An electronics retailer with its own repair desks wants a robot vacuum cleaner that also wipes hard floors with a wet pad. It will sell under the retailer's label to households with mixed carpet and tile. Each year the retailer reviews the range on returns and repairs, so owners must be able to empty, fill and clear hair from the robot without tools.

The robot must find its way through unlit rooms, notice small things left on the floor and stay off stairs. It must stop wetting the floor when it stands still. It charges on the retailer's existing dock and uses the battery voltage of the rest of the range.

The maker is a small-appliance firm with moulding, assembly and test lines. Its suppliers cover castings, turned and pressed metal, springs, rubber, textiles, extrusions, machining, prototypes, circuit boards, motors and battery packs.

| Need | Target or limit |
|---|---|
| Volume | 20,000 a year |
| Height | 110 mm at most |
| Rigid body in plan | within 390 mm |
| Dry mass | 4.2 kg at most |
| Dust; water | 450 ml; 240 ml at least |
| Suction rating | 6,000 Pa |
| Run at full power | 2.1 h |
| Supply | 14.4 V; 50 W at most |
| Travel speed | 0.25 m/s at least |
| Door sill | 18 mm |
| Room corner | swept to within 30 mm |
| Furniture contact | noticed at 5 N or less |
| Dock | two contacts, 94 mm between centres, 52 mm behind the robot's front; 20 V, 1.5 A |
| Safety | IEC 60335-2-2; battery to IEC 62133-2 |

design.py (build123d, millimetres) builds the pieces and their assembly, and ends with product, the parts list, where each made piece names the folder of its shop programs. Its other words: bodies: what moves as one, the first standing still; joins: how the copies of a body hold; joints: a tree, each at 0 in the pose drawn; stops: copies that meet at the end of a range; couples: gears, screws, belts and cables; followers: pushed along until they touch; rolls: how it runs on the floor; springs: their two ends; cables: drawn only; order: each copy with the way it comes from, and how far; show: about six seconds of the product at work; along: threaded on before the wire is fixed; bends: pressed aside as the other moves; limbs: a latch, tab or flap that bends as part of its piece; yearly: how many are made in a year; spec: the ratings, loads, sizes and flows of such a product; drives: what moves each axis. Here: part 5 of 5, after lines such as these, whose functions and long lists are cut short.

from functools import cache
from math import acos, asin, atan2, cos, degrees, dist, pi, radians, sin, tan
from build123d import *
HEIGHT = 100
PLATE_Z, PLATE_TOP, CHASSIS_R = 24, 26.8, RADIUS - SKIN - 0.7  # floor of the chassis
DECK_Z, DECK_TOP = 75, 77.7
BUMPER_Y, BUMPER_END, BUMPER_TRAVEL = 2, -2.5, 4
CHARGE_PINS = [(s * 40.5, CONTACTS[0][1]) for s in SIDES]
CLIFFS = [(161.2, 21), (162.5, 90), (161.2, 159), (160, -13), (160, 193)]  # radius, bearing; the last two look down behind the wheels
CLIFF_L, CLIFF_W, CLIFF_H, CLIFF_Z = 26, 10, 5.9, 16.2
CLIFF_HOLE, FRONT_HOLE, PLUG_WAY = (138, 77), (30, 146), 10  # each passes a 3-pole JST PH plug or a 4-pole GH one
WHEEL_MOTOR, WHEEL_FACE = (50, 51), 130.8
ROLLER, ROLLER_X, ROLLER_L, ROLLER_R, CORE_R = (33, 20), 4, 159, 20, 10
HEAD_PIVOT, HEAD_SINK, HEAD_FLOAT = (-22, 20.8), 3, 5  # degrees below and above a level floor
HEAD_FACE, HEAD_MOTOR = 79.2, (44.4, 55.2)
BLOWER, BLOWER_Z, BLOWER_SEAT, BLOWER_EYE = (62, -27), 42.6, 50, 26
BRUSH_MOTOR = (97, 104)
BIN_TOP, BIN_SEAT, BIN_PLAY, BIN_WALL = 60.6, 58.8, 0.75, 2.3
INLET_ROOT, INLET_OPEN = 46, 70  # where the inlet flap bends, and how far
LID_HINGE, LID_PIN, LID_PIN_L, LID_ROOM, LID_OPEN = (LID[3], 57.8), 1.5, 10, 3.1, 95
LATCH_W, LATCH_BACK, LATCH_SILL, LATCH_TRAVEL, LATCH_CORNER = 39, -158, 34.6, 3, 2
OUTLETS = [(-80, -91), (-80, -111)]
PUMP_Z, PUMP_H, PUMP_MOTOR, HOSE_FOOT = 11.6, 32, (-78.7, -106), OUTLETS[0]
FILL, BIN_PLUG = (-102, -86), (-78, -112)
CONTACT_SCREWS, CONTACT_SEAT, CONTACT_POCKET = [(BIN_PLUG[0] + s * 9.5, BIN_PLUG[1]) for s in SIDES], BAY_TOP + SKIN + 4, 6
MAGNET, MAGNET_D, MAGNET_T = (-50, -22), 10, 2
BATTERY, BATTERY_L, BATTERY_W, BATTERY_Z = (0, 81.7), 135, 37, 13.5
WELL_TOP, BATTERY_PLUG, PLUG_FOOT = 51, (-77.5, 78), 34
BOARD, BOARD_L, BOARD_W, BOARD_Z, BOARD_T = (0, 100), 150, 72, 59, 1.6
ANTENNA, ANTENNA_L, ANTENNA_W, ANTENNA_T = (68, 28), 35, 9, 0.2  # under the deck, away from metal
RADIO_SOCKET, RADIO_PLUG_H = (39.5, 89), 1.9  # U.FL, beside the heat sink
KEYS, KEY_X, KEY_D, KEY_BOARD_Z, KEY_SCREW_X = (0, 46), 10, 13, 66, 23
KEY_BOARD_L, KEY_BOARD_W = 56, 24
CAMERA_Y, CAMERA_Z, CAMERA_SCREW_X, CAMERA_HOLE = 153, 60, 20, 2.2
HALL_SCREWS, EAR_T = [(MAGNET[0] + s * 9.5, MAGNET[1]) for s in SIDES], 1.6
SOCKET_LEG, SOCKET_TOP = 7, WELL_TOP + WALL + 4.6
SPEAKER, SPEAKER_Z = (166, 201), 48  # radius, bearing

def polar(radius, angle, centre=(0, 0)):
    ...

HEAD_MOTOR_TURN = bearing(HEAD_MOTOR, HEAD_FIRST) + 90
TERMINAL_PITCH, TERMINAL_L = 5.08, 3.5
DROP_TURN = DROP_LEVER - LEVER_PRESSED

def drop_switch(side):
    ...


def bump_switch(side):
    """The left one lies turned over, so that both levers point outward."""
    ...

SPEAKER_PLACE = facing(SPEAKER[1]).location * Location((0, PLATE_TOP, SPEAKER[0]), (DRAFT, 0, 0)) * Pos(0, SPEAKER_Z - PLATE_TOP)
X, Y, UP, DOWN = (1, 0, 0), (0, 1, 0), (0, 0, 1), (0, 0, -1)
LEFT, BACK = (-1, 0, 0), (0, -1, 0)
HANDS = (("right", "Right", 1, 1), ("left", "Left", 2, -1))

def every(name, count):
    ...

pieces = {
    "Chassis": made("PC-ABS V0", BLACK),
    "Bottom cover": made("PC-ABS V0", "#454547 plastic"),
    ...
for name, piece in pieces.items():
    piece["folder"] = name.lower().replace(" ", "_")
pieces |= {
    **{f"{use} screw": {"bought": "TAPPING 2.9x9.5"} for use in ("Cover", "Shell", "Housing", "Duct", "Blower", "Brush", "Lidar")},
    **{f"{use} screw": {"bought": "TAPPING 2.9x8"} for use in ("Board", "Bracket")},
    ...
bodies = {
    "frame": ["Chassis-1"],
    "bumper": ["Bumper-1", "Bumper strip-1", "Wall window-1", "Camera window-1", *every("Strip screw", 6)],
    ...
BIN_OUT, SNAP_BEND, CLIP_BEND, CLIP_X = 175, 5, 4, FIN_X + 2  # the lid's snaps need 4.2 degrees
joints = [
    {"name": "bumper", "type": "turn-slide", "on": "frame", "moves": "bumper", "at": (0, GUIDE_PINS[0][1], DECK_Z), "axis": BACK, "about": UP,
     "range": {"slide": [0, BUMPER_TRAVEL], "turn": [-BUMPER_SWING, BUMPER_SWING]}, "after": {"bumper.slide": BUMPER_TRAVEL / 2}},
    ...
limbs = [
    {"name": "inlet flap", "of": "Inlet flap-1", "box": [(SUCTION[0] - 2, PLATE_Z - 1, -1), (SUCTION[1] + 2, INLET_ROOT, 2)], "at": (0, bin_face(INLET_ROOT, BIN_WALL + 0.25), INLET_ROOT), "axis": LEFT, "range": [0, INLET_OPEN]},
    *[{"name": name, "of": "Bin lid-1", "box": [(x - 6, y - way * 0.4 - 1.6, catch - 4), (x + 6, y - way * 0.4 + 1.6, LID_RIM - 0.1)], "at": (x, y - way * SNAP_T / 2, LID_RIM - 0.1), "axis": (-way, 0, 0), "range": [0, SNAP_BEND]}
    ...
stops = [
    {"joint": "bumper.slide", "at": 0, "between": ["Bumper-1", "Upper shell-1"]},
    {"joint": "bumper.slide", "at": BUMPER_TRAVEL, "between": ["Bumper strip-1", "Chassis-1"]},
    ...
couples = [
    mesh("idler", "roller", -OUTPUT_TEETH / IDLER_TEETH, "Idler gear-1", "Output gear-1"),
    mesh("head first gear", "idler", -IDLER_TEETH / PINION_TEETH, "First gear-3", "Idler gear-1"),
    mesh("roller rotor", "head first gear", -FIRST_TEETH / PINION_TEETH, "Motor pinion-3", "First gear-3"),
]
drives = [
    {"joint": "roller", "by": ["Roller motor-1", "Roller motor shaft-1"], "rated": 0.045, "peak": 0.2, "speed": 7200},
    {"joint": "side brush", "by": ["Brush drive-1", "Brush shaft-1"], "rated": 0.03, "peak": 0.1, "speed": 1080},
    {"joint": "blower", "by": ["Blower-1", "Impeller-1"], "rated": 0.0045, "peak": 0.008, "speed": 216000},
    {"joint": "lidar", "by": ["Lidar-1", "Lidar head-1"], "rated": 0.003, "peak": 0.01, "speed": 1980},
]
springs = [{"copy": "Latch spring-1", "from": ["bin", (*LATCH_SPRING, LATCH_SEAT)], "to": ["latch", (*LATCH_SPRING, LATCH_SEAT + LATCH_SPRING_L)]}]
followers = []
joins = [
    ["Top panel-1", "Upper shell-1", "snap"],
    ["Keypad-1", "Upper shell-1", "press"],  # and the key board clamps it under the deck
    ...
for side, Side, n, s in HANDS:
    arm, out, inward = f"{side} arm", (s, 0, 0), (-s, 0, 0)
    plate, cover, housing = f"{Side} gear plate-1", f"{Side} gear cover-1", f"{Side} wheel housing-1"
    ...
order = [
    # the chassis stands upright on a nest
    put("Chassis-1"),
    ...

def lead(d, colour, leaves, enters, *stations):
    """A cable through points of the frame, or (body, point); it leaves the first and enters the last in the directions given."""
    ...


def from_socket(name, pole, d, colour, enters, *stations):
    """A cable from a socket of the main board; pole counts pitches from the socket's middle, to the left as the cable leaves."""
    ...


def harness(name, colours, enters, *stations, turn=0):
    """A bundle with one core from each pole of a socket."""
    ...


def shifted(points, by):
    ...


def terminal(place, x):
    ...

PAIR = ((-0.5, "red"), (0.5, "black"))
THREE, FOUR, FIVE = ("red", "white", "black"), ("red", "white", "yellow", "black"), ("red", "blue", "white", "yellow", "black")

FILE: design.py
cables = [
    *harness("blower", ("red", *FOUR, "black"), BACK, (40, 42, 61), (57, 10, 64), (BLOWER[0], BLOWER[1] + 15, 66)),
    # these three have loops, so that they are plugged in with the shell held 130 above its seat
    lead(1.1, "black", BACK, Y, (*RADIO_SOCKET, BOARD_Z + BOARD_T + RADIO_PLUG_H), (43, 74, 65), (49, 58, 66), (68, 53, 63), (88, 49, 60), (96, 33, 59), (97, 10, 62), (94, -8, 67), (83, -14, 70), (71, -5, 71.5), (ANTENNA[0], 16, 73.8), (*ANTENNA, DECK_Z - ANTENNA_T - 0.55)),
    *harness("lidar", FOUR, BACK, (8, 54, 60), (8, 36, 53), (12, 8, 52), (16, -16, 53), (6, -28, 54), (-6, -18, 55), (-9, 8, 56), (-10, 23, 57.5), (-10, 28, 62.5), (-10, 17.5, 66)),
    *harness("keys", FOUR, Y, (21, 54, 59), (32, 46, 53), (56, 47, 52), (72, 34, 52), (60, 20, 53), (34, 19, 55), (14, 20, 58), (4, 23, 65.5), (0, KEYS[1] - KEY_BOARD_W / 2, KEY_BOARD_Z + BOARD_T + 2.9)),
    *harness("mop", THREE, DOWN, (-3, 54, 59), (-10, 34, 52), (-26, 10, 49.5), (-40, -8, 42), (MAGNET[0] + 1, MAGNET[1] + 2, 33), (*MAGNET, PLATE_Z + 1.5)),
    *harness("camera", FIVE, Y, (-27.5, CAMERA_Y, CAMERA_Z)),
    *harness("wall", THREE, DOWN, (86, 99, 67), (97, 76, 70), (112, 67, 71.5), (138, 65.5, 71.5), (149, 56, 71.5), (155, 41, 70.5), (157, 33, 66), (157, 32, 60)),
    *harness("front cliff", THREE, LEFT, (30, 145, 55), (*FRONT_HOLE, 36), (*FRONT_HOLE, PLATE_TOP), (27, 152, 22.3), (20, 161.5, 22.8), (CLIFF_L / 2 - 0.6, CLIFFS[1][0] + 0.6, 23)),
]
for pole, colour in ((-1, "red"), (0, "white"), (1, "black")):
    x, y = BATTERY_PLUG[0] + 3.96 * pole, BATTERY_PLUG[1]
    cables += [
        from_socket("battery", pole, 1.6, colour, BACK, (-83.5 + 2 * pole, 101 - 2 * pole, 60.5), (x, y + SOCKET_LEG, SOCKET_TOP - (0.9 if pole == 0 else 2.3))),
        lead(1.6, colour, DOWN, X, (x, y, PLUG_FOOT), (x, y + 2, 22), (x, y + 11, 17), (x, y + 18, 26), (x - 0.5, y + 14, 36 - 3 * pole), (-BATTERY_L / 2, y + 8, 39 - 4 * pole)),  # long enough to plug in with the pack beside its well
    ]
for pole, colour in PAIR:
    hand = 2 * pole
    charge_pin = CHARGE_PINS[pole < 0]
    brush_terminal = (BRUSH_MOTOR[0] - 5, BRUSH_MOTOR[1] + 4 + 4 * hand, PLATE_TOP + 34)
    cables += [
        from_socket("roller", pole, 1.6, colour, LEFT, (-26 + 3 * hand, 55 + hand, 63 + 3 * hand), (-25 + 2 * hand, 47 + 4 * hand, 56 + 9 * hand), ("head", (42.8 - HEAD_FACE, *polar(-9.1 * hand, HEAD_MOTOR_TURN, HEAD_MOTOR)))),
        from_socket("brush", pole, 1, colour, DOWN, (80.5, 112 + hand, 65.2), (87.7, 110 + 3 * hand, 66.8), brush_terminal),
        from_socket("speaker", pole, 0.9, colour, (*polar(1, SPEAKER[1]), 0), *shifted([(-19, 44, 55), (-34, 18, 50), (-72, 0, 44), (-92, -36, 40), (-112, -50, 39), (-138, -52, 39)], (0, 0, -0.6 * hand)), tuple((SPEAKER_PLACE * Pos(1.35 * hand, -8.9, -3.9)).position)),
        from_socket("pump", pole, 1, colour, DOWN, *shifted([(-12, 44, 57.5), (-32, 22, 55), (-64, 6, 55), (-72, -22, 61), (-74, -56, 70), (-77, -104, 73)], (0.6 * hand, -0.3 * hand, 0)), (BIN_PLUG[0] + 3 * hand, BIN_PLUG[1], CONTACT_SEAT + EAR_T)),
        lead(1, colour, DOWN, DOWN, *[("bin", point) for point in (  # long enough to solder with the top beside the bin
            (BIN_PLUG[0] + 3 * hand, BIN_PLUG[1], BIN_TOP - 4), *[(PUMP_MOTOR[0] + 5.5 * hand, y, z) for y, z in ((-105, 51), (-92, 49), (-87, 40), (-93, 34), (-98, 42), (-102, 48))], (PUMP_MOTOR[0] + 4 * hand, PUMP_MOTOR[1], PUMP_Z + PUMP_H))]),
        from_socket("charge", -pole, 1.4, colour, DOWN, (4 * hand, 143, 60), (14 * hand, 139.5, 55), (33 * hand, 130, 45), (*charge_pin, PLATE_TOP + 2)),
    ]
for side, _, n, s in HANDS:
    mirrored_points = lambda *points: [(s * x, y, z) for x, y, z in points]
    cliff_end = polar(CLIFF_L / 2 - 0.6, CLIFFS[0][1] + 90, polar(CLIFFS[0][0] + 0.6, CLIFFS[0][1]))
    link_end = lambda cliff, way, k: (*polar(way * (CLIFF_L / 2 - 0.6), cliff[1] + 90, polar(cliff[0] + 1.6 + k, cliff[1])), 23)
    cables += [
        # the wheel's bundle hangs in a loop, which pays out as the arm drops
        *harness(f"{side} wheel", FIVE, (s, 0, 0), *mirrored_points((85, 75, 61.5), (92, 76, 54), (94, 73, 44), (95, 65, 42), (98, 60, 48.5)), (f"{side} arm", (s * (WHEEL_FACE - 21.5), WHEEL_MOTOR[0] + 10.5, WHEEL_MOTOR[1]))),
        *harness(f"{side} cliff", FOUR, (s * 0.5, -1, 0), *mirrored_points((98, 84, 56), (128, 79, 47), (*CLIFF_HOLE, 34), (*CLIFF_HOLE, PLATE_TOP), (143, 75.5, 22.6), (*cliff_end, 23)), turn=45),
        # three cores, side by side under the floor, lead on to the rear cliff sensor
        *[lead(0.9, colour, (s * 0.36, -0.93, 0), (s * -0.22, -0.97, 0), *mirrored_points(link_end(CLIFFS[0], -1, k), (159 + k, 30, 21.6), (159.5 + k, 0, 21.4), (159.5 + k, -13, 21.6), link_end(CLIFFS[3], 1, k)))
          for k, colour in ((-0.95, "red"), (0, "yellow"), (0.95, "black"))],
    ]
    for pole, colour in PAIR:
        hand = 2 * pole
        over_hood = shifted(mirrored_points((84, 91, 66), (94, 72, 70), (110, 63, 71), (138, 63.5, 71), (147, 55.5, 71), (151, 44, 71), (152, 20, 68), (153, -5, 56)), (0, 0, 0.6 * hand + 0.6))
        pin = (pole - 0.5) * TERMINAL_PITCH  # common and normally open
        cables += [
            from_socket(f"{side} drop", pole, 1, colour, (0, *polar(1, DROP_TURN + 90)), *over_hood, (s * 153, -8.5 - 1.5 * hand, 39.5 - 3 * hand), terminal(drop_switch(s), pin)),
            from_socket(f"{side} bump", pole, 1, colour, (0, 0.3, -1), *shifted([(s * 45, 143, 58), (s * 58, 140, 48), (s * 67.5, 131, 39)], (1.5 * s * hand, 0, 0)), terminal(bump_switch(s), pin)),
        ]

product = {
    "name": "Robot vacuum with mop pad",
    "yearly": 20000,
    "pieces": pieces,
    "bodies": bodies,
    "joins": joins,
    "joints": joints,
    "stops": stops,
    "couples": couples,
    "followers": followers,
    "drives": drives,
    "springs": springs,
    "limbs": limbs,
    "bends": [[leaf, "Bin-1"] for leaf in every("Mop spring", 2)],
    "rolls": {"along": Y, "wheels": [["right wheel", "Tyre-1"], ["left wheel", "Tyre-2"], ["caster roller", "Caster roller-1"]]},
    "cables": cables,
    "order": order,
    "show": [
        {"move": {"lidar": 360, "blower": 1440, "inlet flap": INLET_OPEN}, "seconds": 0.6},
        {"move": {"roll": 300, "roller": -1800, "side brush": 720, "lidar": 1440, "blower": 7200}, "seconds": 1.9, "steady": True},
        {"move": {"bumper.slide": BUMPER_TRAVEL, "head": HEAD_FLOAT}, "seconds": 0.3},
        {"move": {"roll": 0, "bumper.slide": 0, "head": 0, "roller": -3600, "side brush": 1440, "lidar": 2520, "blower": 12960}, "seconds": 1.9, "steady": True},
        {"move": {"latch": LATCH_TRAVEL, "inlet flap": 0}, "seconds": 0.3},
        {"move": {"bin": 130, "left snap": SNAP_BEND, "right snap": SNAP_BEND}, "seconds": 0.6},
        {"move": {"lid": LID_OPEN}, "seconds": 0.4},
        {"move": {"lid": 0}, "seconds": 0.4},
        {"move": {"bin": 0, "left snap": 0, "right snap": 0}, "seconds": 0.5},
        {"move": {"latch": 0}, "seconds": 0.2},
    ],
    "spec": {
        "size": [None, None, HEIGHT], "grams": 3700, "volts": 14.4, "watts": 50, "run_hours": 2.1,  # the pack allows 47 W on average
        "flows": [
            {"of": "air", "bar": 0.06, "in": (ROLLER_X, -5, 35), "out": (135, -50, 52), "open": {"inlet flap": INLET_OPEN}},
            {"of": "water", "in": (*FILL, 45), "out": (*OUTLETS[0], PUMP_Z)},
        ],
    },
}
